The soil mobility lab wants a test rover from us, one a year: a four-wheeled electric vehicle on wire-mesh tyres, for their indoor lanes of dry, abrasive lunar sand. The tyres have to be 818 mm across and 229 wide, because the pull and sinkage data they already hold are for that size. They hang 8 kg of instruments on the nose and put 20 kg of ballast on the front half of the frame. Rolling resistance in their sand is about 0.15 of the weight.

Fully loaded it must climb 15° of sand for as long as the battery lasts, pull 400 N on the level, and do 0.25 m/s or better. With one wheel on a 200 mm mound, all four must still carry. It should pass over a 200 mm stone, and rolling off a 30 mm one mustn't bottom the tyres. It has to turn on a 2 m radius, measured to its centre line, and crab sideways at 15°. They want an hour of level driving per charge, on 24 V and 960 W at most. There must be a stop button and a radio stop, and brakes that hold when the power goes. Two people should be able to push a dead one off the lane; failing that, they'll drag it from the rear with 1000 N, brakes on. Keep it under 150 kg empty for their hoist. With the wheels straight it must fit a goods lift of 1.4 by 2.4 m.

Aim for 45,000 dollars in materials and bought parts. We're a prototype machine shop, and two fitters will build it. The mill has three axes, and the tumbler takes nothing longer than 300 mm.

# The design

**What the sand asks of each wheel**

My first mass estimate is 115 kg. Adding up the pieces gives about 132 kg, so I size everything for 132 + 28 = 160 kg. On 15° of sand that takes 1570 N × (sin 15° + 0.15 cos 15°) = 634 N. Pulling 400 N on the level takes 400 + 0.15 × 1570 = 635 N. At a loaded radius of 375 mm, both come to about 60 N m a wheel. This has to be a continuous rating.

**One joint in place of springs**

With a rigid frame, a 200 mm mound under one wheel is shared by the four tyres as 50 mm each. The rear tyres stand only about 35 mm deep, so one would lift. Sprung arms would cure that, but they add joints to four corners, and at 0.3 m/s the tyres are spring enough. I cut the frame in the middle and let its halves twist about one lengthwise pin. The mound needs asin(200/990) = 11.7°; rubber-faced dogs stop the twist at 15°.

The pin also carries the frame's bending. Taking the 90 kg between the wheels as if it all hung at midspan, 90 × 9.81 × 1.25/4 = 276 N m. In the 30 mm pin of 42CrMo4 that is 105 MPa. The two bronze bushes stand 90 mm apart and see 3.1 kN each, about 3.4 MPa. A V-ring and grease keep the sand out.

Each half is a 150 mm square tube of 6061 with a 4 mm wall. Bending doesn't set that size. The arms lie on shelves level with the tube's top and bottom, and the knuckle, with its 138 mm ring, has to turn between them.

The batteries go on top. Hung below, with tray and strap, they would leave 230 mm, and less than 200 once the tyres squash.

**Four corners from one set of jigs**

Steering only the front wheels to 30° gives a radius of 375 + 1250/tan 30° = 2.54 m, which is too wide, and it can't crab. So all four steer, 30° at the front and 19° at the rear. The radius becomes 375 + 1250/(tan 30° + tan 19°) = 1.73 m. The white equipment box over the rear axle sets the 19°: on its stop the tyre leaves about 29 mm to the box, just more than a finger.

A corner turned half round fits the other side, so there are no left and right arms. Of a corner's made parts, only the steering stops differ, front from rear. Castings would need patterns for four pieces a year, so arms and knuckles are milled from 6061. Each arm is a 28 mm tray, open on one side to suit the three-axis mill. With a tyre on its bump stop (770 N), the upper arm carries 770 × 183 mm = 141 N m at the stays, about 55 MPa. The stays pass the load through a bent bracket into the tube's side, past the arms' 10 mm heels. M8 threads cut in a 4 mm wall would have three turns, so the bracket's screws go into steel rivet nuts.

For the drive I choose a brushed 90 W motor and a 160:1 strain wave set: 0.6 N m × 160 × 0.7 = 67 N m. A planetary gearhead would add its whole length behind the knuckle, where the motor's tail already reaches 186 mm inboard of the kingpin and swings past the stays. The gear comes as a component set and runs in our own turned housing, which costs less than a complete unit. Two 7209 bearings, back to back, carry the wheel, so the gear only transmits torque. Labyrinth, felt and lip seal face the sand. The lip runs on a renewable sleeve, and long screws in the wheel bolts' threads jack it off together with the bearings.

The kingpin stands 120 mm inboard of the tyre's middle, because the wheel's bearings and seals lie between it and the hub. A wheel steered at rest must therefore be rolled round by its own drive. A geared motor under the upper arm turns the knuckle through a crank and tie rod, both levers 85 mm long. At its 75 N m limit and full lock the rod carries 75/(0.085 × cos 30.5°) = 1.0 kN. I estimate 39 N m for steering under pull, against 45 N m rated.

**A tyre that two people can weave**

Each tyre has 192 strands each way in 1 mm square spring wire. One wire makes three strands, so 128 wires are woven by hand. A finer mesh would keep out more sand than these 8.5 mm openings do, but weaving time grows with every wire. I estimate 9.4 N/mm. A front wheel under 452 N then sinks 48 mm, and rolling off a 30 mm stone takes it to 78 mm. The bump ring inside, 648 mm across, is met at 82 mm by the mesh, and at about 80 by the tread rivets' inner heads. Ring, hoops and bead rings are titanium grade 2, which welding doesn't soften and which weighs little more than half as much as steel.

The rim is two spun halves, because a one-piece rim with two flared lips couldn't come off its chuck. Stainless strips, riveted through the mesh, form the chevrons.

**Supply and stopping**

Two 12 V, 12 Ah lead-acid batteries weigh 8.2 kg. Lithium would be lighter, but the mass limit doesn't call for it, and it costs more. Twelve alike controllers on an open rack serve the wheel motors, steering motors and brakes. The stop button and the radio contact lie in series. Either one drops the main contactor and the brakes' own relay, so motors generating downhill can't hold the brakes off. Each brake has a latching hand lever; while it is open, the drives stay dead.

Cables run in ties along the tube, motor power on one side and screened signals on the other, with free loops across the pivot and each kingpin. The rack's boards must be varnished, since dust will reach them; the piece list doesn't call for it yet.

**Building and servicing**

The mesh is woven over the welded titanium frame, and the tread is riveted while the beads are still open. Rims and hub follow. Both gear splines are meshed in view on the open housing, and the wave generator goes in last with its brake released. Frame halves are welded, then joined at the pivot. The corners, each with its wheel, slide on to the shelves and are bolted there. Tubes, the 324 mm arms and all else over 300 mm don't fit the tumbler, so their edges are broken by hand. Eight M8 bolts free a wheel.

**Against the brief**

- Tyre size: met, 817 × 229 mm over the mesh, and 819 mm across over the tread's rivets.
- 15° climb and 400 N pull: met by the drives, 60 of 67 N m. Grip in the sand is to be tested.
- Speed: met without slip, 8 rpm gives 0.31 m/s. The 0.25 asked for allows 20% of slip, which is to be measured in the sand.
- Mound: met, 990 × sin 15° = 256 mm.
- 200 mm stone: met on a hard floor, 247 mm under the loaded front kingpin caps. In sand the spare 47 mm must cover the wheels' sinkage, to be compared with the lab's data.
- 30 mm stone: to be tested. Only about 2 mm remains under the rivets' heads, and the spring rate is an estimate.
- Turning and crabbing: met, 1.73 m and 19°.
- One hour: to be tested. I expect about 170 Wh from 288 Wh. All drives at their rating, steering included, draw 31 A and empty the batteries in 23 minutes or less.
- 960 W: not shown yet. With a peak of 8.5 A for each wheel, all wheel and steering motors at their limit would draw up to 48 A for 10 s, above the 40 A breaker. The wheel controllers' peak is therefore trimmed to 6 A, which leaves 48 − 4 × 2.5 = 38 A, or 912 W; a wheel's short peak is then (0.12 N m/A × 6 A − 0.06 of friction) × 160 × 0.7 = 74 N m, still above the 67 it is rated for. The total draw is to be measured, since the controllers' own fans aren't in this sum. If they need more than the 48 W left, the peak must be trimmed further.
- Stops and brakes: met. 1 N m × 160 holds 160 N m a wheel, and standing loaded on 15° takes 1570 × sin 15° × 0.375/4 = 38 N m.
- Pushing by hand: to be tested, since the gear must be driven backwards.
- 1000 N tow: met for strength, by calculation. The tail cap bends at 1000 × 141/4 over 128 × 4²/6, about 103 MPa, and its 5052-H32 yields at about 193. Whether the loaded rover slides with its wheels locked is to be tested: the sand's grip must stay below 1000/1570 = 0.64 of the weight.
- Payload: met. The instruments bolt to the grid of holes in the nose's sides. Ballast that is only strapped on could slide off a tilted rover, 20 kg on to someone's foot, so it is bolted to the front tube's sides as two 10 kg plates. Each side has four flush M8 steel rivet nuts for them, 200 mm apart along the tube and 90 mm in height. They lie behind the front corners, because weight further forward uses up the front tyres' last 2 mm. There the front axle bears about 64 kg of the empty rover, 8 × 1654/1250 = 10.6 kg for the instruments and 20 × 925/1250 = 14.8 kg for the ballast. That makes about 440 N a wheel, within the 452 N that the tyres are reckoned for.
- Mass: met, about 132 kg by the piece list; to be weighed.
- Lift: met, 1219 mm wide and 2070 long.
- Cost: not costed. The piece list must be priced against the 45,000 dollars before release. Alike corners, brushed motors, gear component sets and lead-acid batteries serve it.

One more weak spot: a knuckle's two kingpin seats are bored from opposite ends in two set-ups, so their alignment needs checking.

design.py (build123d, millimetres) builds the pieces and their assembly, and ends with product, the parts list, where each made piece names the folder of its shop programs. Part 1 of 5:

FILE: design.py
"""Planetary rover test vehicle: a two-part spine on four alike corner modules, each with a driven and steered wire-mesh wheel.

x runs to the vehicle's left, y rearward, z up. In a corner's own frame x points outboard from the spine's axis.
The drive's pieces lie along z, measured outboard from the kingpin; the wheel's from the middle of the tyre.
"""

from math import cos, degrees, hypot, radians, sin, sqrt, tan

from build123d import *


# ---- Vehicle
WHEELBASE, TRACK = 1250, 990
STEER = {"front": 30, "rear": 19}  # degrees; on its stop a rear tyre leaves a finger's 25 mm, and its run-out, to the white box
LOCK = {end: angle + 0.5 for end, angle in STEER.items()}  # where the knuckle meets its stop
PIVOT_SWING, LID_SWING, LID_SCREW_TURNS = 15, 100, 7
GEAR_RATIO = 160
SLIP = 0.03  # play of a pilot, off the shaft
LEAD = 0.5  # lead-in chamfer

# ---- Tyre
TYRE_MID_R, TYRE_HALF = 294, 114.5
# The mesh is the only spring: 9.4 N/mm, so 48 mm under a fully loaded front wheel (452 N), and 770 N before it meets the stop ring.
STRANDS, WIRE = 192, 1
WIRE_OVER = WIRE * sqrt(2)  # across its edges: the section rolls along the helix, so crimps, hooks and clamps are sized for this
PASSES = 3
LAY = 0.25  # degrees round the wheel for each degree round the section: 42 degrees at the crown
CELL = 180 / STRANDS / LAY  # degrees round the section from one crossing to the next
MESH_T, CRIMP_L, FLOAT = 2.9, 2.4, 5
BEAD_ANGLE, HOOK_L, HOOK_R = 130, 7, 2.4  # its loops and ends hook behind the bead rings
TREAD_ROWS, TREAD_W, TREAD_L, TREAD_T, TREAD_CORNER = 48, 19, 160, 0.3, 4
TREAD_ROLL, TREAD_SKEW = 133, 28
TREAD_RIVETS = tuple(k * CELL for k in (-2, 2, 7, 13))  # the first two lie in the laps of the herringbone
TREAD_RIVET_D, TREAD_RIVET_HEAD, TREAD_RIVET_H = 5, 8, 1.1
BACKING_D, BACKING_T, PINCHED_T = 14, 1, MESH_T - 0.1  # the rivet passes through an opening, and its wide head pinches the four wires
STOP_R, STOP_W, STOP_H, STOP_T = 324, 25, 10, 1  # box section
HOOPS, HOOP_W, HOOP_T, HOOP_BEND = 16, 20, 2, 48  # each is welded on midway between two bead screws
AXLE_Z = TYRE_MID_R + TYRE_HALF + 1.2  # on a hard floor it stands on the heads of the lap rivets

# ---- Rim, disc and hub
RIM_T, RIM_FLANGE_R, RIM_R, RIM_LIP, SPUN_BEND = 2, 178, 197, 28, 4
RIM_RIVETS, RIM_RIVET_R = 32, 186
BEAD_RING_W, BEAD_RING_T, BEAD_SCREWS, BEAD_SCREW_AT = 20, 3, 16, 36 * CELL
RIM_TURN = 180 / STRANDS  # degrees from the hub: the screws of both beads then lie in line, in openings of the mesh
DISC_T, DISC_R, DISC_CONE, DISC_RISE, DISC_BEND = 2.5, 195, (106, 172), 20, 10
HUB_R, HUB_SPIGOT_R, HUB_WINDOW_R, HUB_BOSS_R = 100, 80, 72, 42
HUB_BACK, HUB_FRONT, HUB_RECESS = 10, 32, 24
SPOKES, SPOKE_W, HUB_SCREW_R, HUB_RING_T = 8, 6, 90, 4
WHEEL_BOLTS, WHEEL_BOLT_R, WHEEL_PILOT, HUB_WASHER_D = 8, 28, 40, 73

# ---- Wheel drive
KINGPIN_X = 375
WHEEL_AT = TRACK / 2 - KINGPIN_X
BEARING_BORE, BEARING_D, BEARING_W = 45, 85, 19  # 7209, a matched pair: back to back on equal spacers they have a light preload
SHAFT_SEAT, SEAT_D = BEARING_BORE + 0.01, BEARING_D + 0.02  # k6 under the turning rings; H7, so that the spindle slides in and out by hand
BEARING_AT, SPACER_L, SPACER_D, SPACER_WEB, SPACER_GAP = 44, 10, 53, 2, 0.25
BEARING_END = BEARING_AT + 2 * BEARING_W + SPACER_L
HOUSING_D, HOUSING_PILOT, HOUSING_BORE, HOUSING_BACK, HOUSING_FRONT = 104, 100, 77, 3, 100
GEAR_BORE, SPLINE_SEAT_END = 90, 21
DRIVE_FLANGE_D, DRIVE_FLANGE_T, DRIVE_BOLTS, DRIVE_BOLT_R = 136, 7, 6, 59  # housing and adapter, on the knuckle's two faces
COVER_SCREWS, COVER_SCREW_R, COVER_SCREW_START = 6, 47.5, 30
COVER_T, COVER_NIP, SEAL_LAND, SEAL_D, SEAL_W, FELT_D, FELT_T = 9, 0.4, 52, 68, 8, 62, 5
SEAL_AT = BEARING_END + 2
SHAFT_END, SHAFT_FLANGE_D, SHAFT_FLANGE_T, SHAFT_NECK, LOCKNUT_D, LOCKNUT_W = 29, 76, 13, 42, 65, 10
SHAFT_FACE, SHAFT_BORE, SHAFT_BORE_L, JACK_D, JACK_T = WHEEL_AT + HUB_BACK, 34, 90, 66, 4
FLEX_D, FLEX_HUB_D, FLEX_SCREWS, FLEX_SCREW_R, FLEX_PILOT, FLEX_BOSS = 63, 41, 8, 15, 20, 6  # size 25 strain wave set
SPLINE_D, SPLINE_W, SPLINE_PILOT, SPLINE_SCREWS, SPLINE_SCREW_R = 85, 10, 67, 12, 37.5
SPLINE_AT = HOUSING_BACK - SPLINE_W
MOTOR_FACE, MOTOR_SQUARE, MOTOR_PILOT, MOTOR_SCREW_R, MOTOR_FLANGE_T = -33, 70, 60, 37.5, 8  # 70 mm servo face
ADAPTER_D, MOTOR_D, MOTOR_L, BRAKE_D, BRAKE_L, ENCODER_L = 88, 64, 105, 56, 30, 18
MOTOR_SHAFT, MOTOR_SHAFT_L, MOTOR_SHOULDER, MOTOR_KEY_AT = 11, 30, 11, 20
SOCKET_OUT, MOTOR_SOCKET_AT, CAN_TIE_AT = 39, -93, -54
O_RING_GROOVE, O_RING_DEPTH = 2.7, 1.6  # for a 2 mm cord
COVER_RING_AT, PILOT_RING_AT = HOUSING_FRONT - 4, 10.5  # housing and adapter are sealed alike, in the knuckle's bore
RELEASE_AT, RELEASE_L, RELEASE_W, RELEASE_TURN = -19, 40, 8, 90  # the brake's hand lever

# ---- Spine
SPINE, SPINE_WALL = 150, 4
HALF = SPINE / 2
DECK_Z = AXLE_Z + HALF
NOSE_Y, TAIL_Y = -1025, 825
CAP_T, CAP_PROUD, CAP_LEG, CAP_SCREW_IN, CAP_SCREW_Z, CAP_PLAY = 4, 6, 42, 21, 56, 0.3
NOSE_PLATE, NOSE_SCREW_X, NOSE_SCREW_Z, TILT_SCREW_Z = 146, 52, 55, 32
CLEAT, CLEAT_L = 30, 134  # angle behind the nose cap
CAP_SIDE = HALF - SPINE_WALL - CAP_PLAY
PORT_D, PORT_Y, PORT_Z, GRID_PITCH, GRID_D = 40, -912, 31, 60, 6
SHELF_T, SHELF_L, TOP_SHELF_W, LOW_SHELF_W, SHELF_NOTCH = 6, 300, 66, 44, 152
SHIM_T = 1  # chosen at fitting, to make up the welded shelves to the length of the stays
GUSSET_HOLES = ((34, 41, 24), (30, 10, 20), (27, -17, 14), (24, -46, 8))  # out, up, diameter
BAY_HOLE_D, BAY_HOLES = 14, [(-84, -22), (-72, -56)]  # in the spine's sides, from the front axle
BAY_SCREWS = [(y, z) for y in (-34, 34) for z in (14, -22, -50)]  # from an axle
BALLAST_NUTS = [(y, z) for y in (-400, -200) for z in (-45, 45)]  # in the front spine's sides, the same rivet nuts as in the bays
BRACKET_T, BRACKET_H, BRACKET_LEG, BRACKET_CORNER = 2, 124, 105, 20
BRACKET_WINDOW, BRACKET_WINDOW_AT, BRACKET_SCREWS = (78, 26, 10), (-13, 27), [(150, 12), (139, -46)]  # the screws: out and up from the spine's axis

# ---- Frame pivot
PIVOT_GAP, BULKHEAD_T = 20, 10
PIVOT_D, PIVOT_FLANGE_D, PIVOT_FLANGE_T, PIVOT_BOLTS, PIVOT_BOLT_R = 30, 92, 10, 6, 38
SLEEVE_D, SLEEVE_END, BUSH_D, BUSH_L, BUSH_FLANGE_D, BUSH_FLANGE_T = 56, 130, 38, 30, 50, 4
PIN_SHOULDER, PIN_THREAD_L, THRUST_T = SLEEVE_END + BUSH_FLANGE_T + 0.3, 30, 5
PIN_THREAD, THRUST_BORE, PIVOT_PLAY, BUSH_PRESS = 16, 16.5, 0.1, 0.08
SLEEVE_PLAY = 0.1  # in the bulkhead: the sleeve still slides in when its bushes have swollen it
NIPPLE_Y, NIPPLE_PORT, V_RING_W, V_RING_GRIP = 70, 20, 10, 1.5
DOG, DOG_L, DOG_R, BUFFER_T, BUFFER_L = 20, 36, 60, 5, 32  # two pairs meet at each stop, and bear 300 N m with a wheel in the air
GUARD_D, GUARD_T, GUARD_GAP = 170, 4, 2

# ---- Corner
ARM_T, ARM_BASE_T, ARM_HEEL, ARM_STEP, ARM_HALF_W, ARM_NOSE_R = 28, 10, 83, 119, 106, 32
ARM_BOLT_X, ARM_BOLT_Y, ARM_RIB, ARM_FLOOR = 100, 90, 6, 6
ARM_INSIDE = HALF + ARM_T - ARM_FLOOR  # each arm is a tray that is open toward the other
ARM_WINDOWS, ARM_WINDOW_EDGE = ((152, 200), (234, 304)), 16  # let the sand out of the lower one, and a hand in to the brake's lever
ARM_WASHER = (10.5, 30, 2.5)  # ISO 7093 M10
KNUCKLE_T, KNUCKLE_D, KNUCKLE_BOSS, KNUCKLE_PAD = 30, 138, 76, 26
KNUCKLE_H = HALF - 2
KING_D, KING_BEARING_D, KING_BEARING_W = 20, 42, 12  # 6004
KING_SEAT, KING_SEAT_D = KING_D + 0.01, KING_BEARING_D - 0.02  # k6 and N7
KING_L, KING_HEAD_T, KING_CAP_BORE, KING_CAP_D, KING_CAP_H, KING_CAP_ROOM = 21, 4, 36, 52, 12, 28
KING_CAP_SPIGOT, KING_RING_AT, KING_FELT_D, KING_FELT_T = 7, -4, 54, 2.5
LOCK_T, LOCK_W, LOCK_BACK, LOCK_SCREWS = 8, 80, -58, [(-48, -18), (-48, 18)]  # from the kingpin
LOCK_DOWEL, LOCK_DOWELS = 6, [(-48, -32), (-48, 32)]
STAY_T, STAY_Y, STAY_FEET, STAY_HEAD_X, STAY_PAD, STAY_R = 10, 64, (137, 217), 192, 18, 6
STAY_BACK, STAY_FRONT = [(158, 66), (154, 38), (137, 12), (146, -10), (128, -48)], [(144, -68), (186, 38), (208, 56)]  # its two edges: out, up
STAY_CHEEK, STAY_ARCH = [(226, -46), (176, -18), (158, -68)], -82  # the foot's cheek rises as far as the swinging motor lets it
LEVER, EAR_Z = 85, (12, 42)
POST_SPIGOT, POST_SPIGOT_L = 20, 21
CRANK_X, CRANK_Z, CRANK_T, CRANK_HUB_H, CRANK_BORE = 240, HALF + ARM_T + 4, 10, 18, 20
CRANK_HUB_D, CRANK_KEY, CRANK_KEY_L, CRANK_KEYWAY = 34, 6, 16, 12.8
CRANK_TAIL, PINCH_X, PINCH_SLIT = 27, -18, 2
BALL_W, ROD_END_L, TIE_ROD_L = 12, 36, 90  # M8 rod end, ISO 12240-4
ROD_Z = CRANK_Z + CRANK_T + BALL_W / 2
CAN_X, CAN_Y, CAN_D, CAN_TOP = 154, 27, 46, 157
CAN_SOCKET_Y, CAN_SOCKET_Z = CAN_Y + CAN_D / 2 + 5, CAN_TOP - 15
GEARBOX_X, GEARBOX_W, GEARBOX_H, GEARBOX_PILOT, GEARBOX_THREAD = (128, 206, 274), (106, 76), 52, 32, 14
GEARBOX_SCREWS = [(x, y) for x in (192, 262) for y in (-31, 31)]
BRIDGE_X, BRIDGE_W, BRIDGE_Z, BRIDGE_DECK, BRIDGE_FOOT = (182, 279, 303, 341), 32, 157, 12, 8  # x: its tip, both faces of its leg, and its toe
BRIDGE_ARCH, BRIDGE_BORE, BRIDGE_SCREWS = 16, 18, [(331, -9), (331, 9)]
POT_H, POT_SHAFT, POT_SCREW_R, COUPLING_Z, COUPLING_L = 16, 6, 21, CRANK_Z + CRANK_HUB_H + 2, 22
COUPLING_D, COUPLING_HUB_L, POT_FLAT = 16, 8, 2.5
POT_EAR_T, POT_SOCKET, CLIP_X, CLIP_Y = 2, (-21, 0, 8), 111, 130

# ---- Rack
RACK_Y, RACK_L, RACK_H, PANEL_T, POST, RACK_BASE_T, RACK_BASE_X = -425, 360, 378, 3, 16, 6, (-42, 22)
RACK_SCREWS = [(x, y) for x in (-33, 13) for y in (-150, 150)]
RACK_POSTS = [(-PANEL_T - POST / 2, way * (RACK_L - POST) / 2) for way in (-1, 1)]
PANEL_SCREW_H = (45, 205, 366)
COLUMNS = [107 * k for k in (-1, 0, 1)]
ROWS = [145 + 66 * k for k in range(4)]
AMP_SCREWS = [(-29, -22), (29, 23)]
AMP_H, AMP_TERMINAL, AMP_SIGNAL = 38, (29, -2, 15), (-22, 10, 32)
AMP_FAN, AMP_FAN_T, AMP_FAN_PITCH = 40, 12, 32
TRUNK_OUT, TRUNK_DROP, TOP_TIE_H = 44, 60, 366
WINDOW_W, WIDE_WINDOW_W, WINDOW_H, WINDOW_R, WINDOW_AT = 32, 76, 58, 8, 46  # wires to the back
WINDOWS, WIDE_WINDOW = [(x - TRUNK_OUT + 6, WINDOW_AT) for x in COLUMNS[::2]], (-62, WINDOW_AT)
FUSE_BOARD, FUSE_BOARD_H = (280, 80), 175
CONTROL_BOARD, CONTROL_BOARD_H = (280, 90), 268
BOARD_T, BOARD_EDGE, BOARD_HOLE, STANDOFF_L = 1.6, 5, 3.2, 12
RACK_BOARD_POSTS = (-132, -56, 56, 132)

# ---- Supply
CONVERTER, CONVERTER_Y = (115, 203, 41), -878
BATTERY, BATTERY_Y, BATTERY_PITCH, POLE_X, POLE_Y = (98, 151, 95), 255, 155, 32, 61
POLE, POLE_H, FUSE_BLADE_T, LUG_T = 14, 4, 1, 2
TRAY_T, TRAY_L, TRAY_H, STRAP_T, STRAP_W, STRAP_SCREW_Y = 2, 382, 25, 4, 25, 180
PAD_L, PAD_T, PAD_SQUEEZED, LINER = 75, 6, 4, (18, 290, 3)
FUSE_HOLDER, FUSE_SPAN, HOLDER_SCREW_Y, STRAP_TIE_Y = (20, 46, 12), 30, 30, -130  # MIDI, ISO 8820-5: M5 holes 30 apart
BREAKER_Y, CONTACTOR_Y, SWITCH_H, SWITCH_FOOT, SWITCH_SCREW_X, STUD_Y = -85, -185, 46, 6, 32, 16
LOOM_X = 62
REAR_MOUNTS = (80, 195, 310, 420)
POWER_MOUNTS = (-578, -683, -300, -190, -80, *REAR_MOUNTS)
SIGNAL_MOUNTS = (-675, -190, -80, *REAR_MOUNTS)
CROSS_MOUNTS, SUPPLY_MOUNT, MOUNT_H = ((50, 548), (40, 660)), (-36, -38), 6
POST_MOUNT_H = (62, 130)
TILT_GLAND, TILT_H, COIL_SOCKET = (0, -650), 24, (-27, 0, 34)

# ---- White box
BOX_W, BOX_D, BOX_H, BOX_T, BOX_BEND = 576, 398, 190, 1.5, 2
BOX_POST_D, BOX_POST_L = 16, 170
STUD_L, STUD_IN_POST, STUD_NUT_H = 50, 16, 8.4
TOMMY_D, BEARER_W, BEARER_T = 5, 40, 8
BOX_Y, BOX_Z = 632, DECK_Z + ARM_BASE_T + STUD_NUT_H + BOX_POST_L
BOX_RIM_T, BOX_RIM_W, BOX_RIM_OUT, GASKET_T, GASKET_W = 2, 16, 3, 6, 10
LID_Z, LID_H = BOX_H + BOX_RIM_T + GASKET_T * 2 / 3, 26  # the lid's edge squeezes the soft open-cell foam (5 kPa) by a third: 15 N, its own weight
HINGE_X, HINGE_W, HINGE_OUT, HINGE_T, HINGE_RIVET_X, HINGE_RIVET_Z = (-245, 0, 245), 40, 6, 2, 11, 13
GLAND_X, GLAND_Z, GLAND_CABLE = 127, 165, 6.2
GRILLE, GRILLE_T, GRILLE_X, GRILLE_Z, FAN, FAN_PITCH, FAN_BORE = 148, 14, 180, 78, 120, 105, 114
BOX_POSTS = [(x, WHEELBASE / 2 - BOX_Y + y) for x in (-ARM_BOLT_X, ARM_BOLT_X) for y in (-ARM_BOLT_Y, ARM_BOLT_Y)]
FRONT_RIVETS, END_RIVET = [(-260, 160), (-165, 160)], (-119, 55)
HASP_T, HASP_TAB, HASP_SCREW_Z, LID_SCREW_L, RETAINER_HOLE, RETAINER_H, KEEPER_BORE = 2, 20, 170, 8, 10, 14, 5.2
BUTTON_L, AERIAL_D, AERIAL_HOLE = 42, 9, 12
STOP_BUTTON_AT, RESET_AT, AERIAL_AT = (0, 90), (70, 90), (230, 20)  # on the rear wall, the buttons midway between the tyres
COMPUTER, COMPUTER_AT = (150, 170, 55), (-205, 40)
RADIO, RADIO_AT = (80, 110, 34), (AERIAL_AT[0], 134)
STOP_BOARD, STOP_BOARD_AT, STOP_BOARD_POSTS = (130, 80), (0, 0), (-60, 60)

# ---- Sockets on the boards
FUSE_PLUGS = {"J1": (-112, -30), "J2": (108, -23), "J3": (32, -23), "J4": (-76, -23), "J5": (133, 16), "J6": (-132, 2), "J7": (24, 34), "J8": (-88, 34)}
CONTROL_PLUGS = {"J1": (71, -30), "J2": (111, -30), "J3": (-71, -30), "J4": (-111, -30), "J5": (112, 30), "J6": (38, 30), "J7": (-76, 30),
                 "J8": (122, -12), "J9": (116, 12), "J10": (-120, -10), "J11": (24, -30)}
STOP_PLUGS = {"box": (42, -24), "coil": (-44, -24), "computer": (-46, 22), "radio": (54, 14), "stop": (28, 28), "reset": (44, 28), "fan": (56, -8)}

# ---- Standard parts
PITCH = {3: 0.5, 4: 0.7, 5: 0.8, 6: 1, 8: 1.25, 10: 1.5}
CLEAR = {3: 3.4, 4: 4.5, 5: 5.5, 6: 6.6, 8: 9, 10: 11, 12: 13}
CAP_HEAD = {3: 5.5, 4: 7, 5: 8.5, 6: 10, 8: 13, 10: 16}  # ISO 4762
BUTTON_HEAD = {3: (5.7, 1.65), 4: (7.6, 2.2), 5: (9.5, 2.75), 6: (10.5, 3.3), 8: (14, 4.4)}  # ISO 7380
FLATS = {8: 13, 10: 16, 12: 18, 16: 24}
CLINCH = {5: (6.4, 8.7, 2, 0.9), 6: (8.7, 11, 4, 0.9), 10: (14, 17.4, 7.5, 3)}  # self-clinching nuts: hole, body, height, shank
RIVET_NUT_HOLE, RIVET_NUT_HEAD, RIVET_NUT_L, RIVET_NUT_THREAD = 11, 14, 14.5, 8  # countersunk blind rivet nut M8, as set
RIVET_HOLE, STANDOFF_HOLE = 4.1, 4.2
COUNTERSINK = {3: 6.8, 8: 18}  # for ISO 10642

UP, DOWN = (Align.CENTER, Align.CENTER, Align.MIN), (Align.CENTER, Align.CENTER, Align.MAX)
CUT = Mode.SUBTRACT
FLIP = Rot(180, 0, 0)


# ======== Features that many pieces share


def half_section(*points):
    """The sketch of a turned piece, from (radius, z) corners."""
    with BuildSketch(Plane.XZ) as sketch:
        Polygon(*points, align=None)
    return sketch.sketch


def sheet_section(points, thickness, radius, plane=Plane.XZ):
    """The section of bent or spun sheet, from the corners of its middle line and the inside radius."""
    with BuildSketch(plane) as sketch:
        with BuildLine(mode=Mode.PRIVATE) as middle:
            FilletPolyline(*points, radius=radius + thickness / 2)
        left, right = (middle.wire().offset_2d(thickness / 2, side=side, closed=False) for side in (Side.LEFT, Side.RIGHT))
        with BuildLine():
            add([left, right])
            for end in (left @ 0, left @ 1):
                Line(end, min(right @ 0, right @ 1, key=lambda other: (other - end).length))
        make_face()
    return sketch.sketch


def round_bar(d, z0, z1, mode=Mode.ADD):
    with Locations((0, 0, z0)):
        Cylinder(d / 2, z1 - z0, align=UP, mode=mode)


def block(width, depth, z0, z1, x=0, y=0, mode=Mode.ADD):
    with Locations((x, y, z0)):
        Box(width, depth, z1 - z0, align=UP, mode=mode)


def holes(places, d, depth):
    """Holes that go down from each place."""
    with Locations(*places):
        Cylinder(d / 2, depth, align=DOWN, mode=CUT)


def tapped(places, d, depth):
    """Blind threads, drilled three pitches deeper."""
    holes(places, d, depth)
    holes(places, round(d - PITCH[d], 1), depth + 3 * PITCH[d])


def lead_in(places, d):
    with Locations(*places):
        Cone(d / 2, d / 2 + LEAD, LEAD, align=DOWN, mode=CUT)


def ring_of(radius, count, z=0, start=0, turn=Rot()):
    return [Rot(0, 0, start + 360 * k / count) * Pos(radius, 0, z) * turn for k in range(count)]


def spots(points, z=0, turn=Rot()):
    return [Pos(x, y, z) * turn for x, y in points]


def facing(point, way):
    """A place whose z points along way."""
    return Plane(point, z_dir=way).location


def make_ring(bore, outside, length):
    with BuildPart() as part:
        with BuildSketch():
            Circle(outside / 2)
            Circle(bore / 2, mode=CUT)
        extrude(amount=length)
    return part.part


def make_sleeve(bore, outside, length):
    with BuildPart() as part:
        add(make_ring(bore, outside, length))
        chamfer(part.edges().filter_by(GeomType.CIRCLE), LEAD)
    return part.part


# ======== Tyre


def carcass(angle, depth=0.0, slant=0.0):
    """(radius, z) at an angle from the crown, a depth under the mesh's outside, and a slant further along the tangent."""
    r, a = TYRE_HALF - depth, radians(angle)
    return TYRE_MID_R + r * cos(a) - slant * sin(a), r * sin(a) + slant * cos(a)


def bead(depth, slant):
    return carcass(BEAD_ANGLE, depth, slant)


def on_strand(angle, depth, hand, shift=0.0):
    """Beyond the bead's angle a strand runs on along the cone of the rim's lip."""
    r, z = carcass(min(angle, BEAD_ANGLE), depth, TYRE_HALF * radians(max(angle - BEAD_ANGLE, 0)))
    return Vector(r, 0, hand * z).rotate(Axis.Z, LAY * angle + shift)


def float_corners(middle, hand):
    """A float follows the carcass from one crimp to the next: these two, and between them the point where its end tangents meet."""
    depth = (MESH_T - hand * (-1) ** (middle // FLOAT) * (MESH_T - WIRE_OVER)) / 2
    first, top, last = (on_strand((middle + way * (FLOAT // 2)) * CELL, depth, hand) for way in (-1, 0, 1))
    return [first, Edge.make_three_point_arc(first, top, last) @ 0.5 * 2 - (first + last) / 2, last]


def strand_path(hand):
    """The middle line of one wire, in straights and bends. Hand 1 is the outer one at the crown, and its hooks lie behind the other's."""
    end = BEAD_ANGLE + degrees((BEAD_RING_W + WIRE_OVER + HOOK_R * (hand > 0)) / TYRE_HALF)
    side = [corner for middle in range(FLOAT, int(end / CELL), FLOAT) for corner in float_corners(middle, hand)]
    side += [on_strand(end, depth, hand) for depth in (MESH_T / 2, HOOK_L)]
    strand = [corner.rotate(Axis.X, 180) for corner in reversed(side)] + float_corners(0, hand) + side
    kinds, path = ["hook", *["crimp", "float", "crimp"] * ((len(strand) - 4) // 3), "hook"], []
    for k in range(PASSES):
        corners = [corner.rotate(Axis.Z, k * 360 / STRANDS) for corner in strand[::(-1) ** k]]
        here = corners[0]
        if path:  # the loop from the strand before
            path.append(Edge.make_tangent_arc(path[-1] @ 1, path[-1] % 1, here))
        for before, corner, after, kind in zip(corners, corners[1:], corners[2:], kinds):
            into, out = (corner - before).normalized(), (after - corner).normalized()
            reach = {"hook": HOOK_R * tan(radians(into.get_angle(out)) / 2), "crimp": CRIMP_L / 2, "float": (corner - before).length - CRIMP_L / 2}[kind]
            if (corner - into * reach - here).length > 0.001:
                path.append(Edge.make_line(here, corner - into * reach))
            here = corner + out * reach
            path.append(Edge.make_tangent_arc(corner - into * reach, into, here))
        path.append(Edge.make_line(here, corners[-1]))
    return path


def make_strands(hand):
    path = strand_path(hand)
    with BuildPart() as part:
        with BuildSketch(Plane(path[0] @ 0, x_dir=path[1].arc_center - path[1] @ 0, z_dir=path[0] % 0)):
            Rectangle(WIRE, WIRE)
        sweep(path=Wire(path), clean=False)
    return part.part


def make_outer_strands():
    return make_strands(1)


def make_inner_strands():
    return make_strands(-1)


def opening(angle, hand=1, depth=0.0):
    """The middle of an opening in the mesh."""
    at, under = (on_strand(angle, depth + more, hand, shift=180 / STRANDS) for more in (0, 1))
    return Plane(at, z_dir=at - under)


def bead_seats(depth):
    """The bead screws pass through openings of the mesh, so that they clamp and drive it."""
    return [turn * opening(BEAD_SCREW_AT, depth=depth).location for turn in ring_of(0, BEAD_SCREWS, start=-RIM_TURN)]


def tread_seat(hand):
    """A strip lies on the mesh, and its inner end on a strip of the other hand."""
    first, last = opening(TREAD_RIVETS[0], hand, -TREAD_T), opening(TREAD_RIVETS[-1], hand)
    middle = opening((TREAD_RIVETS[0] + TREAD_RIVETS[-1]) / 2, hand)
    along, centre = (last.origin - first.origin).normalized(), (first.origin + last.origin) / 2
    up = (middle.z_dir - along * middle.z_dir.dot(along)).normalized()
    return Plane(centre + up * (middle.origin - centre).dot(up), x_dir=along, z_dir=up).location * Rot(0, 0, hand * TREAD_SKEW)


def tread_holes(hand):
    return [tread_seat(hand).inverse() * opening(angle, hand).location for angle in TREAD_RIVETS]


def make_tread(hand):
    """One leg of a chevron, rolled askew so that it lies on the doubly curved mesh."""
    with BuildPart() as part:
        with BuildPart(mode=Mode.PRIVATE) as roll:
            with BuildSketch(Plane.XZ):
                Circle(TREAD_ROLL, align=(Align.CENTER, Align.MAX))
            extrude(amount=TREAD_L / 2, both=True)
            with BuildSketch():
                RectangleRounded(TREAD_L, TREAD_W, TREAD_CORNER, rotation=-hand * TREAD_SKEW)
            extrude(amount=TREAD_ROLL / 2, both=True, mode=Mode.INTERSECT)
        thicken(roll.faces().filter_by(GeomType.CYLINDER)[0], TREAD_T)
        with Locations(*tread_holes(hand)):
            Cylinder(TREAD_RIVET_D / 2 + 0.1, 4, mode=CUT)
    return part.part


def make_left_tread():
    return make_tread(1)


def make_right_tread():
    return make_tread(-1)


def mesh_rivet_section(*tail):
    """From the backing head inside the tyre outward; z = 0 is the outside of the mesh."""
    backing, back = BACKING_D / 2, -PINCHED_T - BACKING_T
    return [(0, back), (backing, back), (backing, -PINCHED_T), (TREAD_RIVET_D / 2, -PINCHED_T), *tail]


def make_mesh_rivet(strips):
    """As set flat over so many strips."""
    grip, head = strips * TREAD_T, TREAD_RIVET_HEAD / 2
    top = grip + TREAD_RIVET_H
    with BuildPart() as part:
        revolve(half_section(*mesh_rivet_section((TREAD_RIVET_D / 2, grip), (head, grip), (head, top), (0, top))), Axis.Z)
    return part.part


def make_tread_rivet():
    return make_mesh_rivet(1)


def make_lap_rivet():
    return make_mesh_rivet(2)


def make_stop_ring():
    with BuildPart() as part:
        with BuildSketch(Plane.XZ):
            with Locations((STOP_R - STOP_H / 2, 0)):
                Rectangle(STOP_H, STOP_W)
                Rectangle(STOP_H - 2 * STOP_T, STOP_W - 2 * STOP_T, mode=CUT)
        revolve(axis=Axis.Z)
        holes([facing((-STOP_R, 0, 0), (-1, 0, 0))], 3, 2 * STOP_T)  # vent for the welds
    return part.part


def make_hoop_strap():
    depth, top = MESH_T + BEAD_RING_T + HOOP_T / 2, sqrt((STOP_R - STOP_H) ** 2 - (HOOP_W / 2) ** 2) - HOOP_T / 2
    half = [bead(depth, BEAD_RING_W - 4), bead(depth, (bead(depth, 0)[0] - top) / sin(radians(BEAD_ANGLE)))]
    with BuildPart() as part:
        extrude(sheet_section(half + [(r, -z) for r, z in reversed(half)], HOOP_T, HOOP_BEND), HOOP_W / 2, both=True)
    return part.part


def make_bead_ring():
    """A flat bar, rolled to the cone of the rim's lip. Its threads are cut in the welded frame, through the holes of the rim half that stays with it."""
    inside = MESH_T + BEAD_RING_T
    with BuildPart() as part:
        revolve(half_section(bead(MESH_T, 0), bead(MESH_T, BEAD_RING_W), bead(inside, BEAD_RING_W), bead(inside, 0)), Axis.Z)
        holes(bead_seats(0), 3, 8)
    return part.part


# ======== Rim, disc and hub

RIM_LINE = [(RIM_FLANGE_R, (DISC_T + RIM_T) / 2), (RIM_R, (DISC_T + RIM_T) / 2), bead(-RIM_T / 2, RIM_LIP), bead(-RIM_T / 2, -1)]
DISC_LINE = [(HUB_SPIGOT_R, DISC_RISE + DISC_T / 2), (DISC_CONE[0], DISC_RISE + DISC_T / 2), (DISC_CONE[1], 0), (DISC_R, 0)]
HUB_SECTION = [(WHEEL_PILOT / 2 + LEAD, HUB_BACK), (HUB_R, HUB_BACK), (HUB_R, DISC_RISE), (HUB_SPIGOT_R - 0.2, DISC_RISE),
               (HUB_SPIGOT_R - 0.2, HUB_FRONT - 1), (HUB_SPIGOT_R - 1.2, HUB_FRONT), (HUB_WASHER_D / 2 + 0.5, HUB_FRONT),
               (HUB_WASHER_D / 2 + 0.5, HUB_RECESS), (WHEEL_PILOT / 2, HUB_RECESS), (WHEEL_PILOT / 2, HUB_BACK + LEAD)]


def make_rim_half():
    with BuildPart() as part:
        revolve(sheet_section(RIM_LINE, RIM_T, SPUN_BEND), Axis.Z)
        holes(ring_of(RIM_RIVET_R, RIM_RIVETS, DISC_T / 2 + RIM_T), RIVET_HOLE, RIM_T)
        holes(bead_seats(-2 * RIM_T), CLEAR[3], 3 * RIM_T)
        with Locations(*bead_seats(-RIM_T - 1)):
            Cone(0, COUNTERSINK[3] / 2 + 1, COUNTERSINK[3] / 2 + 1, align=DOWN, mode=CUT)
    return part.part


def make_wheel_disc():
    with BuildPart() as part:
        revolve(sheet_section(DISC_LINE, DISC_T, DISC_BEND), Axis.Z)
        holes(ring_of(RIM_RIVET_R, RIM_RIVETS, DISC_T / 2, RIM_TURN), RIVET_HOLE, DISC_T)
        holes(ring_of(HUB_SCREW_R, SPOKES, DISC_RISE + DISC_T), CLEAR[6], DISC_T)
    return part.part


def make_hub():
    with BuildPart() as part:
        revolve(half_section(*HUB_SECTION), Axis.Z)
        with BuildSketch(Plane.XY.offset(HUB_FRONT)) as windows:
            Circle(HUB_WINDOW_R)
            Circle(HUB_BOSS_R, mode=CUT)
            with PolarLocations(HUB_WINDOW_R, SPOKES):
                Rectangle(HUB_WINDOW_R, SPOKE_W, mode=CUT)
            fillet(windows.vertices(), 7)
        extrude(amount=HUB_BACK - HUB_FRONT, mode=CUT)
        holes(ring_of(WHEEL_BOLT_R, WHEEL_BOLTS, HUB_RECESS), CLEAR[8], HUB_RECESS)
        holes(ring_of(HUB_SCREW_R, SPOKES, DISC_RISE), 6, DISC_RISE)
    return part.part


def make_hub_ring():
    with BuildPart() as part:
        add(make_ring(2 * HUB_SPIGOT_R, 2 * HUB_R, HUB_RING_T))
        holes(ring_of(HUB_SCREW_R, SPOKES, HUB_RING_T), CLEAR[6], HUB_RING_T)
    return part.part


def make_hub_washer():
    with BuildPart() as part:
        add(make_ring(20, HUB_WASHER_D, HUB_RING_T))
        holes(ring_of(WHEEL_BOLT_R, WHEEL_BOLTS, HUB_RING_T), CLEAR[8], HUB_RING_T)
    return part.part


# ======== Wheel drive


def make_output_shaft():
    seat, flange = SHAFT_SEAT / 2, SHAFT_FLANGE_D / 2
    inner, outer, neck, thread = (FLEX_PILOT - SLIP) / 2, (WHEEL_PILOT - SLIP) / 2, SHAFT_NECK / 2, BEARING_BORE / 2  # M45 x 1.5 for a KMK 9 nut
    start, back, tip, nose = BEARING_AT - LOCKNUT_W - 2, SHAFT_FACE - SHAFT_FLANGE_T, SHAFT_END - 4, SHAFT_FACE + 10
    with BuildPart() as part:
        revolve(half_section(
            (0, tip), (inner - LEAD, tip), (inner, tip + LEAD), (inner, SHAFT_END), (neck, SHAFT_END), (neck, start - 2), (thread, start),
            (thread, BEARING_AT), (thread - 1.2, BEARING_AT), (thread - 1.2, BEARING_AT + 3), (seat, BEARING_AT + 3),
            (seat, back), (flange, back), (flange, SHAFT_FACE), (outer, SHAFT_FACE), (outer, nose - 1), (outer - 1, nose), (0, nose)), Axis.Z)
        holes([Pos(0, 0, nose)], SHAFT_BORE, SHAFT_BORE_L)
        holes(ring_of(WHEEL_BOLT_R, WHEEL_BOLTS, SHAFT_FACE), 8, SHAFT_FLANGE_T)
        tapped(ring_of(FLEX_SCREW_R, FLEX_SCREWS, SHAFT_END, turn=FLIP), 6, 12)
    return part.part


def make_seal_sleeve():
    """The seals' renewable land. Long M8 screws in the wheel bolts' threads bear on its collar, and jack both bearings off by their inner rings."""
    bore, land, collar, back = (SHAFT_SEAT + SLIP) / 2, SEAL_LAND / 2, JACK_D / 2, SHAFT_FACE - SHAFT_FLANGE_T
    with BuildPart() as part:
        revolve(half_section(
            (bore + LEAD, BEARING_END), (land - LEAD, BEARING_END), (land, BEARING_END + 1.5), (land, back - JACK_T), (collar, back - JACK_T),
            (collar, back), (bore + 1, back), (bore, back - 1), (bore, BEARING_END + LEAD)), Axis.Z)
    return part.part


def make_drive_housing():
    """It carries both the bearings and the circular spline, so that the gear runs true to the shaft."""
    r, pilot, flange, bore, seat = HOUSING_D / 2, (HOUSING_PILOT - SLIP) / 2, DRIVE_FLANGE_D / 2, HOUSING_BORE / 2, SEAT_D / 2
    face, spline = KNUCKLE_T / 2, SPLINE_PILOT / 2
    with BuildPart() as part:
        revolve(half_section(
            (spline + LEAD, HOUSING_BACK), (pilot - 1, HOUSING_BACK), (pilot, HOUSING_BACK + 1), *o_ring_groove(pilot, PILOT_RING_AT), (pilot, face),
            (flange, face), (flange, face + DRIVE_FLANGE_T), (r, face + DRIVE_FLANGE_T), (r, HOUSING_FRONT), (seat + 0.6, HOUSING_FRONT),
            (seat, HOUSING_FRONT - 1.5), (seat, BEARING_AT), (bore, BEARING_AT), (bore, SPLINE_SEAT_END), (spline, SPLINE_SEAT_END),
            (spline, HOUSING_BACK + LEAD)), Axis.Z)
        holes(ring_of(DRIVE_BOLT_R, DRIVE_BOLTS, face + DRIVE_FLANGE_T), CLEAR[8], DRIVE_FLANGE_T)
        tapped(ring_of(COVER_SCREW_R, COVER_SCREWS, HOUSING_FRONT, COVER_SCREW_START), 4, 13)
        tapped(ring_of(SPLINE_SCREW_R, SPLINE_SCREWS, HOUSING_BACK, turn=FLIP), 4, 12)
    return part.part


def o_ring_groove(r, at):
    """Corners of a groove in a spigot, with z rising."""
    low, high = at - O_RING_GROOVE / 2, at + O_RING_GROOVE / 2
    return (r, low), (r - O_RING_DEPTH, low), (r - O_RING_DEPTH, high), (r, high)


def make_seal_cover():
    """Its flange stays clear of the housing, so that its spigot clamps the outer rings. It holds lip seal and felt; its collar and the shaft's flange form the labyrinth."""
    spigot, face, collar, felt = (SEAT_D - SLIP) / 2, HOUSING_FRONT + COVER_T, SHAFT_FLANGE_D / 2 + 0.5, SEAL_AT + SEAL_W
    with BuildPart() as part:
        revolve(half_section(
            (HOUSING_BORE / 2, BEARING_END), (spigot - LEAD, BEARING_END), (spigot, BEARING_END + LEAD), *o_ring_groove(spigot, COVER_RING_AT),
            (spigot, HOUSING_FRONT + COVER_NIP), (HOUSING_D / 2, HOUSING_FRONT + COVER_NIP), (HOUSING_D / 2, face), (collar + 2, face), (collar + 2, SHAFT_FACE - 7),
            (collar, SHAFT_FACE - 7), (collar, face), (SEAL_LAND / 2 + 0.5, face), (SEAL_LAND / 2 + 0.5, felt + FELT_T), (FELT_D / 2, felt + FELT_T),
            (FELT_D / 2, felt), (SEAL_D / 2, felt), (SEAL_D / 2, SEAL_AT + 1), (SEAL_D / 2 + LEAD, SEAL_AT), (HOUSING_BORE / 2, SEAL_AT)), Axis.Z)
        holes(ring_of(COVER_SCREW_R, COVER_SCREWS, face, COVER_SCREW_START), CLEAR[4], COVER_T)
    return part.part


def make_motor_adapter():
    """Its long spigot enters the knuckle 7 before the generator meets the flexspline. The motor's face is bedded in flange sealant, and its screws' holes are blind."""
    spigot, r, flange, motor, room = (HOUSING_PILOT - SLIP) / 2, ADAPTER_D / 2, DRIVE_FLANGE_D / 2, MOTOR_PILOT / 2, GEAR_BORE / 2
    face, back, tip = -KNUCKLE_T / 2, -KNUCKLE_T / 2 - DRIVE_FLANGE_T, HOUSING_BACK - 1
    with BuildPart() as part:
        revolve(half_section(
            (motor + LEAD, MOTOR_FACE), (r - LEAD, MOTOR_FACE), (r, MOTOR_FACE + LEAD), (r, back), (flange, back), (flange, face), (spigot, face),
            *o_ring_groove(spigot, -PILOT_RING_AT), (spigot, tip - LEAD), (spigot - LEAD, tip), (room + LEAD, tip), (room, tip - LEAD),
            (room, face), (motor, face), (motor, MOTOR_FACE + LEAD)), Axis.Z)
        holes(ring_of(DRIVE_BOLT_R, DRIVE_BOLTS, face), CLEAR[8], DRIVE_FLANGE_T)
        tapped(ring_of(MOTOR_SCREW_R, 4, MOTOR_FACE, 45, FLIP), 5, 10)
    return part.part


def make_outer_spacer():
    """Its web centres it on the inner spacer until the housing's bore takes over."""
    r, rim, bore, side = (BEARING_D - 0.1) / 2, (HOUSING_BORE + 1) / 2, SPACER_D / 2 + SPACER_GAP, (SPACER_L - SPACER_WEB) / 2
    half = [(bore, side), (rim, side), (rim, LEAD), (rim + LEAD, 0), (r - LEAD, 0), (r, LEAD)]
    with BuildPart() as part:
        revolve(half_section(*half, *[(radius, SPACER_L - z) for radius, z in reversed(half)]), Axis.Z)
    return part.part


def make_inner_spacer():
    return make_sleeve(BEARING_BORE + 0.1, SPACER_D, SPACER_L)


def make_felt_ring():
    return make_ring(SEAL_LAND - 1, FELT_D, FELT_T)


def make_bearing_ring(outer, bore, d, width):
    third, side = (d - bore) / 6, width / 4
    edge, land, gap = (d / 2, d / 2 - third, 0.02) if outer else (bore / 2, bore / 2 + third, 0)
    race = d / 2 - 0.75 * third + gap
    with BuildPart() as part:
        revolve(half_section((edge, 0), (land, 0), (land, side - gap), (race, side - gap), (race, width - side + gap),
                             (land, width - side + gap), (land, width), (edge, width)), Axis.Z)
        chamfer([e for e in part.edges().filter_by(GeomType.CIRCLE) if abs(e.radius - edge) < 0.01], width / 20)
    return part.part


def make_locknut():
    with BuildPart() as part:
        round_bar(LOCKNUT_D, 0, LOCKNUT_W - 2)
        round_bar(LOCKNUT_D - 9, 0, LOCKNUT_W)
        round_bar(BEARING_BORE, 0, LOCKNUT_W, CUT)
        with PolarLocations(LOCKNUT_D / 2, 4):
            Box(5, 6, LOCKNUT_W, align=UP, mode=CUT)
    return part.part


def make_lip_seal():
    lip, case = SEAL_LAND / 2, SEAL_D / 2
    with BuildPart() as part:
        revolve(half_section((case, 0), (case, SEAL_W), (lip + 1, SEAL_W), (lip, 3), (lip, 2), (lip + 2, 2), (lip + 3, SEAL_W - 2),
                             (case - 2, SEAL_W - 2), (case - 2, 0)), Axis.Z)
    return part.part


def make_flexspline():
    with BuildPart() as part:
        round_bar(FLEX_D, SPLINE_AT - 1, SHAFT_END - 2)
        round_bar(FLEX_D - 1.5, SPLINE_AT - 1, SHAFT_END - 3, CUT)
        round_bar(FLEX_HUB_D, SHAFT_END - FLEX_BOSS, SHAFT_END)
        holes([Pos(0, 0, SHAFT_END)], FLEX_PILOT, FLEX_BOSS)
        chamfer(part.faces().sort_by(Axis.Z)[-1].inner_wires()[0].edges(), LEAD)
        holes(ring_of(FLEX_SCREW_R, FLEX_SCREWS, SHAFT_END), CLEAR[6], FLEX_BOSS)
    return part.part


def make_circular_spline():
    with BuildPart() as part:
        round_bar(SPLINE_D, 0, SPLINE_W)
        round_bar(SPLINE_PILOT - SLIP, 0, SPLINE_W + 3)
        round_bar(FLEX_D + 0.1, 0, SPLINE_W + 3, CUT)
        holes(ring_of(SPLINE_SCREW_R, SPLINE_SCREWS, SPLINE_W), CLEAR[4], SPLINE_W)
    return part.part


def make_wave_generator():
    with BuildPart() as part:
        round_bar(21, MOTOR_SHOULDER, MOTOR_SHAFT_L)
        round_bar(FLEX_D - 1.6, SPLINE_AT - MOTOR_FACE, SPLINE_AT - MOTOR_FACE + 9)
        round_bar(21, MOTOR_SHAFT_L, MOTOR_SHAFT_L + 9, CUT)
        round_bar(MOTOR_SHAFT, 0, MOTOR_SHAFT_L, CUT)
        block(4, 4, 0, MOTOR_SHAFT_L, x=MOTOR_SHAFT / 2 - 0.2, mode=CUT)  # DIN 6885
    return part.part


def key_seat(radius, size, z):
    """Where a DIN 6885 key lies in a shaft along z: its own z points outward along x."""
    return Plane((radius - 0.6 * size, 0, z), x_dir=(0, 0, 1), z_dir=(1, 0, 0)).location


def make_key(size, length):
    with BuildPart() as part:
        with BuildSketch():
            SlotOverall(length, size)
        extrude(amount=size)
    return part.part


def make_wheel_motor():
    """Case, magnets and end shields, from the mounting face; the pod holds the socket for motor and brake."""
    with BuildPart() as part:
        with BuildSketch():
            RectangleRounded(MOTOR_SQUARE, MOTOR_SQUARE, 5)
        extrude(amount=-MOTOR_FLANGE_T)
        round_bar(MOTOR_PILOT - SLIP, 0, 3)
        round_bar(MOTOR_D, -MOTOR_L, 0)
        block(18, 16, -MOTOR_L, MOTOR_SOCKET_AT, x=1 - SOCKET_OUT)
        round_bar(44, 8 - MOTOR_L, -8, CUT)
        round_bar(14, -8, 3, CUT)
        round_bar(8, -MOTOR_L, 0, CUT)
        holes(ring_of(MOTOR_SCREW_R, 4, 0, 45), CLEAR[5], MOTOR_FLANGE_T)
    return part.part


def make_motor_band():
    with BuildPart() as part:
        Box(MOTOR_D + 2 * MOUNT_H, 8, 10)
        Box(MOTOR_D + 9, 8, 6, mode=CUT)
        Cylinder(MOTOR_D / 2 + 1.5, 8)
        Cylinder(MOTOR_D / 2, 10, mode=CUT)
    return part.part


def make_armature():
    with BuildPart() as part:
        round_bar(MOTOR_SHAFT - 0.01, 0, MOTOR_SHAFT_L)
        round_bar(13.95, -10, MOTOR_SHOULDER)
        round_bar(18, 8.1 - MOTOR_L, -8.1)
        round_bar(43, -72, -16)  # wound stack
        round_bar(24, -92, -78)  # commutator
        round_bar(7.95, 4 - MOTOR_L - BRAKE_L - ENCODER_L, 0)
        add(key_seat(MOTOR_SHAFT / 2, 4, MOTOR_KEY_AT) * make_key(4, 14), mode=CUT)
        holes([Pos(0, 0, MOTOR_SHAFT_L)], 4, 10)
    return part.part


def release_seat():
    """Under the brake, where a hand reaches in between the arms; x lies along the motor."""
    return Plane((0, -MOTOR_D / 2 - 2, RELEASE_AT), x_dir=(0, 0, 1), z_dir=(0, -1, 0)).location

def make_brake():
    """Magnet housing, with the boss and the two stops of the hand release."""
    with BuildPart() as part:
        round_bar(BRAKE_D, -BRAKE_L, 0)
        with Locations(release_seat()):
            block(22, 22, -10, 0)
            for x, y in ((9.5, -RELEASE_W / 2 - 1.5), (-RELEASE_W / 2 - 1.5, 9.5)):
                block(3, 3, 0, 4, x=x, y=y)
            round_bar(6, -12, 0, CUT)
            round_bar(10.1, -14.05, -9.95, CUT)
        round_bar(46, -9, -3, CUT)
        round_bar(16, -BRAKE_L, 0, CUT)
    return part.part


def make_brake_lever():
    """A quarter turn lifts the brake's plate by a cam, which goes past centre and stays there: the vehicle can then be pushed without power."""
    with BuildPart() as part:
        with BuildSketch(Plane.XY.offset(0.05)):
            Circle(7)
            SlotOverall(RELEASE_L, RELEASE_W, align=(Align.MIN, Align.CENTER))
        extrude(amount=5)
        round_bar(6 - 0.05, -12, 1)
        round_bar(10, -14, -10)  # the cam
    return part.part


def make_encoder():
    with BuildPart() as part:
        round_bar(44, -ENCODER_L, 0)
        block(26, 22, -ENCODER_L, -2, x=SOCKET_OUT - 7)
        round_bar(34, 3 - ENCODER_L, -3, CUT)
        round_bar(10, -3, 0, CUT)
    return part.part


# ======== Corner


def kingpin_ends(height):
    """The knuckle's upper and lower end, in the drive's frame."""
    return [facing((0, way * height, 0), (0, way, 0)) for way in (1, -1)]


def knuckle_outline(height):
    with BuildSketch() as outline:
        Circle(KNUCKLE_D / 2)
        Rectangle(KNUCKLE_BOSS, 2 * height)
        with Locations((0, EAR_Z[0])):
            Rectangle(LEVER + 16, EAR_Z[1] - EAR_Z[0], align=Align.MIN)
        fillet([v for v in outline.vertices() if abs(hypot(v.X, v.Y) - KNUCKLE_D / 2) < 0.01 and abs(v.Y) > 1], 9)
        Circle(HOUSING_PILOT / 2, mode=CUT)
    return outline.sketch


def make_knuckle():
    ear = [facing((LEVER, EAR_Z[1], 0), (0, 1, 0))]
    with BuildPart() as part:
        extrude(knuckle_outline(KNUCKLE_H), KNUCKLE_T / 2, both=True)
        with Locations(*kingpin_ends(0)):
            round_bar(KNUCKLE_PAD, KNUCKLE_H, HALF)  # touches the bearing's inner ring only
        holes(ring_of(DRIVE_BOLT_R, DRIVE_BOLTS, KNUCKLE_T / 2), 8, KNUCKLE_T)
        holes(kingpin_ends(HALF), KING_D, 10)
        holes(kingpin_ends(HALF), 10, HALF - HOUSING_D / 2 + 4)
        lead_in(kingpin_ends(HALF), KING_D)
        lead_in([side * Pos(0, 0, KNUCKLE_T / 2) for side in (Pos(), FLIP)], HOUSING_PILOT)
        holes(ear, CLEAR[8], EAR_Z[1] - EAR_Z[0])
        holes(ear, POST_SPIGOT, POST_SPIGOT_L + 1)
        lead_in(ear, POST_SPIGOT)
    return part.part


def arm_outline():
    with BuildSketch() as sketch:
        Polygon((ARM_HEEL, -ARM_HALF_W), (ARM_STEP + 10, -ARM_HALF_W), (KINGPIN_X + ARM_NOSE_R, 6 - ARM_NOSE_R),
                (KINGPIN_X + ARM_NOSE_R, ARM_NOSE_R - 6), (ARM_STEP + 10, ARM_HALF_W), (ARM_HEEL, ARM_HALF_W), align=None)
        fillet(sketch.vertices().group_by(Axis.X)[-1], ARM_NOSE_R - 2)
        fillet([v for v in sketch.vertices() if abs(v.Y) > ARM_BOLT_Y], 15)
    return sketch.sketch


def arm_field(x0, x1, edge):
    """A field between two stations, that keeps so far from the arm's slanted edges."""
    slope = (ARM_HALF_W - ARM_NOSE_R + 6) / (KINGPIN_X + ARM_NOSE_R - ARM_STEP - 10)
    half = [(x, ARM_HALF_W - slope * (x - ARM_STEP - 10) - edge * hypot(1, slope)) for x in (x0, x1)]
    with BuildSketch() as sketch:
        Polygon(*[(x, -y) for x, y in half], *reversed(half), align=None)
        fillet(sketch.vertices(), 9)
    return sketch.sketch


def stay_screws(stations):
    return [(x, y) for x in stations for y in (-STAY_Y, STAY_Y)]


def make_arm(stations):
    """What both arms share. z = 0 is the face that lies on the shelf and looks at the knuckle."""
    with BuildPart() as part:
        extrude(arm_outline(), ARM_T, dir=(0, 0, 1))
        block(2 * ARM_STEP, 3 * ARM_HALF_W, ARM_BASE_T, ARM_T, mode=CUT)
        extrude(arm_field(ARM_STEP + ARM_RIB, KINGPIN_X + LOCK_BACK, ARM_RIB), ARM_T - ARM_FLOOR, dir=(0, 0, 1), mode=CUT)
        with Locations((KINGPIN_X, 0)):
            round_bar(KING_SEAT_D, 0, KING_BEARING_W, CUT)
            round_bar(KING_CAP_BORE, 0, ARM_T, CUT)
        holes(spots([(ARM_BOLT_X, -ARM_BOLT_Y), (ARM_BOLT_X, ARM_BOLT_Y)], ARM_T), CLEAR[10], ARM_T)
        holes([Pos(ARM_BOLT_X, 0, ARM_T)], 8, ARM_T)
        holes(spots(stay_screws(stations), ARM_T), CLEAR[6], ARM_FLOOR)
        lead_in([Pos(KINGPIN_X, 0) * FLIP], KING_SEAT_D)
        lead_in([Pos(KINGPIN_X, 0, ARM_T)], KING_CAP_BORE)
    return part.part


def make_upper_arm():
    with BuildPart() as part:
        add(make_arm([STAY_HEAD_X]))
        with BuildSketch():
            with Locations((CAN_X, 0)):
                RectangleRounded(CAN_D + 4, 2 * CAN_SOCKET_Y + 4, 16)
        extrude(amount=ARM_T, mode=CUT)
        holes([Pos(CRANK_X, 0, ARM_T)], GEARBOX_PILOT, ARM_FLOOR)
        lead_in([Pos(CRANK_X, 0, ARM_T - ARM_FLOOR) * FLIP], GEARBOX_PILOT)
        holes(spots(GEARBOX_SCREWS, ARM_T), CLEAR[6], ARM_FLOOR)
        tapped(spots(BRIDGE_SCREWS, ARM_T), 5, 10)
    return part.part


def make_lower_arm():
    with BuildPart() as part:
        add(make_arm(STAY_FEET))
        for x0, x1 in ARM_WINDOWS:
            extrude(arm_field(x0, x1, ARM_WINDOW_EDGE), ARM_T, dir=(0, 0, 1), mode=CUT)
        tapped([Pos(KINGPIN_X + x, y) * FLIP for x, y in LOCK_SCREWS], 8, 14)
        holes([Pos(KINGPIN_X + x, y, ARM_T) for x, y in LOCK_DOWELS], LOCK_DOWEL, ARM_T)
    return part.part


def make_steering_stop(angle):
    """Is dowelled to the lower arm, about the kingpin; at full lock the knuckle's inboard face meets one of its flanks."""
    apex = -KNUCKLE_T / 2 / cos(radians(angle))
    flank = apex - LOCK_W / 2 * tan(radians(angle))
    with BuildPart() as part:
        with BuildSketch() as outline:
            Polygon((apex, 0), (flank, LOCK_W / 2), (LOCK_BACK, LOCK_W / 2), (LOCK_BACK, -LOCK_W / 2), (flank, -LOCK_W / 2), align=None)
            Circle(KING_FELT_D / 2 + 1, mode=CUT)
            fillet(outline.vertices().group_by(Axis.X)[0], 5)
        extrude(amount=LOCK_T)
        holes(spots(LOCK_SCREWS, LOCK_T), CLEAR[8], LOCK_T)
        holes(spots(LOCK_DOWELS, LOCK_T), LOCK_DOWEL, LOCK_T)
    return part.part


def make_front_steering_stop():
    return make_steering_stop(LOCK["front"])


def make_rear_steering_stop():
    return make_steering_stop(LOCK["rear"])


def make_kingpin_felt():  # covers the bearing and wipes the knuckle's pad
    return make_ring(KNUCKLE_PAD - 0.5, KING_FELT_D, KING_FELT_T)


def make_stay():
    """A side frame between the arms: a tapered strut on a foot with two pads. It lies flat: x outboard, y up."""
    (heel, inner), (outer, toe) = ((x - STAY_PAD / 2, x + STAY_PAD / 2) for x in STAY_FEET)
    foot = [(heel, -ARM_INSIDE), (inner, -ARM_INSIDE), (inner, STAY_ARCH), (outer, STAY_ARCH), (outer, -ARM_INSIDE), (toe, -ARM_INSIDE)]
    head = [(STAY_FRONT[-1][0], ARM_INSIDE), (STAY_HEAD_X - STAY_PAD / 2, ARM_INSIDE), (STAY_HEAD_X - STAY_PAD / 2, -STAY_ARCH)]
    with BuildPart() as part:
        with BuildSketch() as outline:
            Polygon(*foot, *STAY_CHEEK, *STAY_FRONT, *head, *STAY_BACK, align=None)
            fillet([v for v in outline.vertices() if abs(v.Y) < ARM_INSIDE - 1], STAY_R)
        extrude(amount=STAY_T / 2, both=True)
        tapped([facing((x, -ARM_INSIDE, 0), (0, -1, 0)) for x in STAY_FEET] + [facing((STAY_HEAD_X, ARM_INSIDE, 0), (0, 1, 0))], 6, 13)
        holes(spots(BRACKET_SCREWS, STAY_T / 2), CLEAR[6], STAY_T)
    return part.part


def bracket_nuts():
    """On the inner faces of the bay bracket's legs."""
    return [facing((way * (STAY_Y - STAY_T / 2 - BRACKET_T), z, x - HALF), (-way, 0, 0)) for way in (1, -1) for x, z in BRACKET_SCREWS]
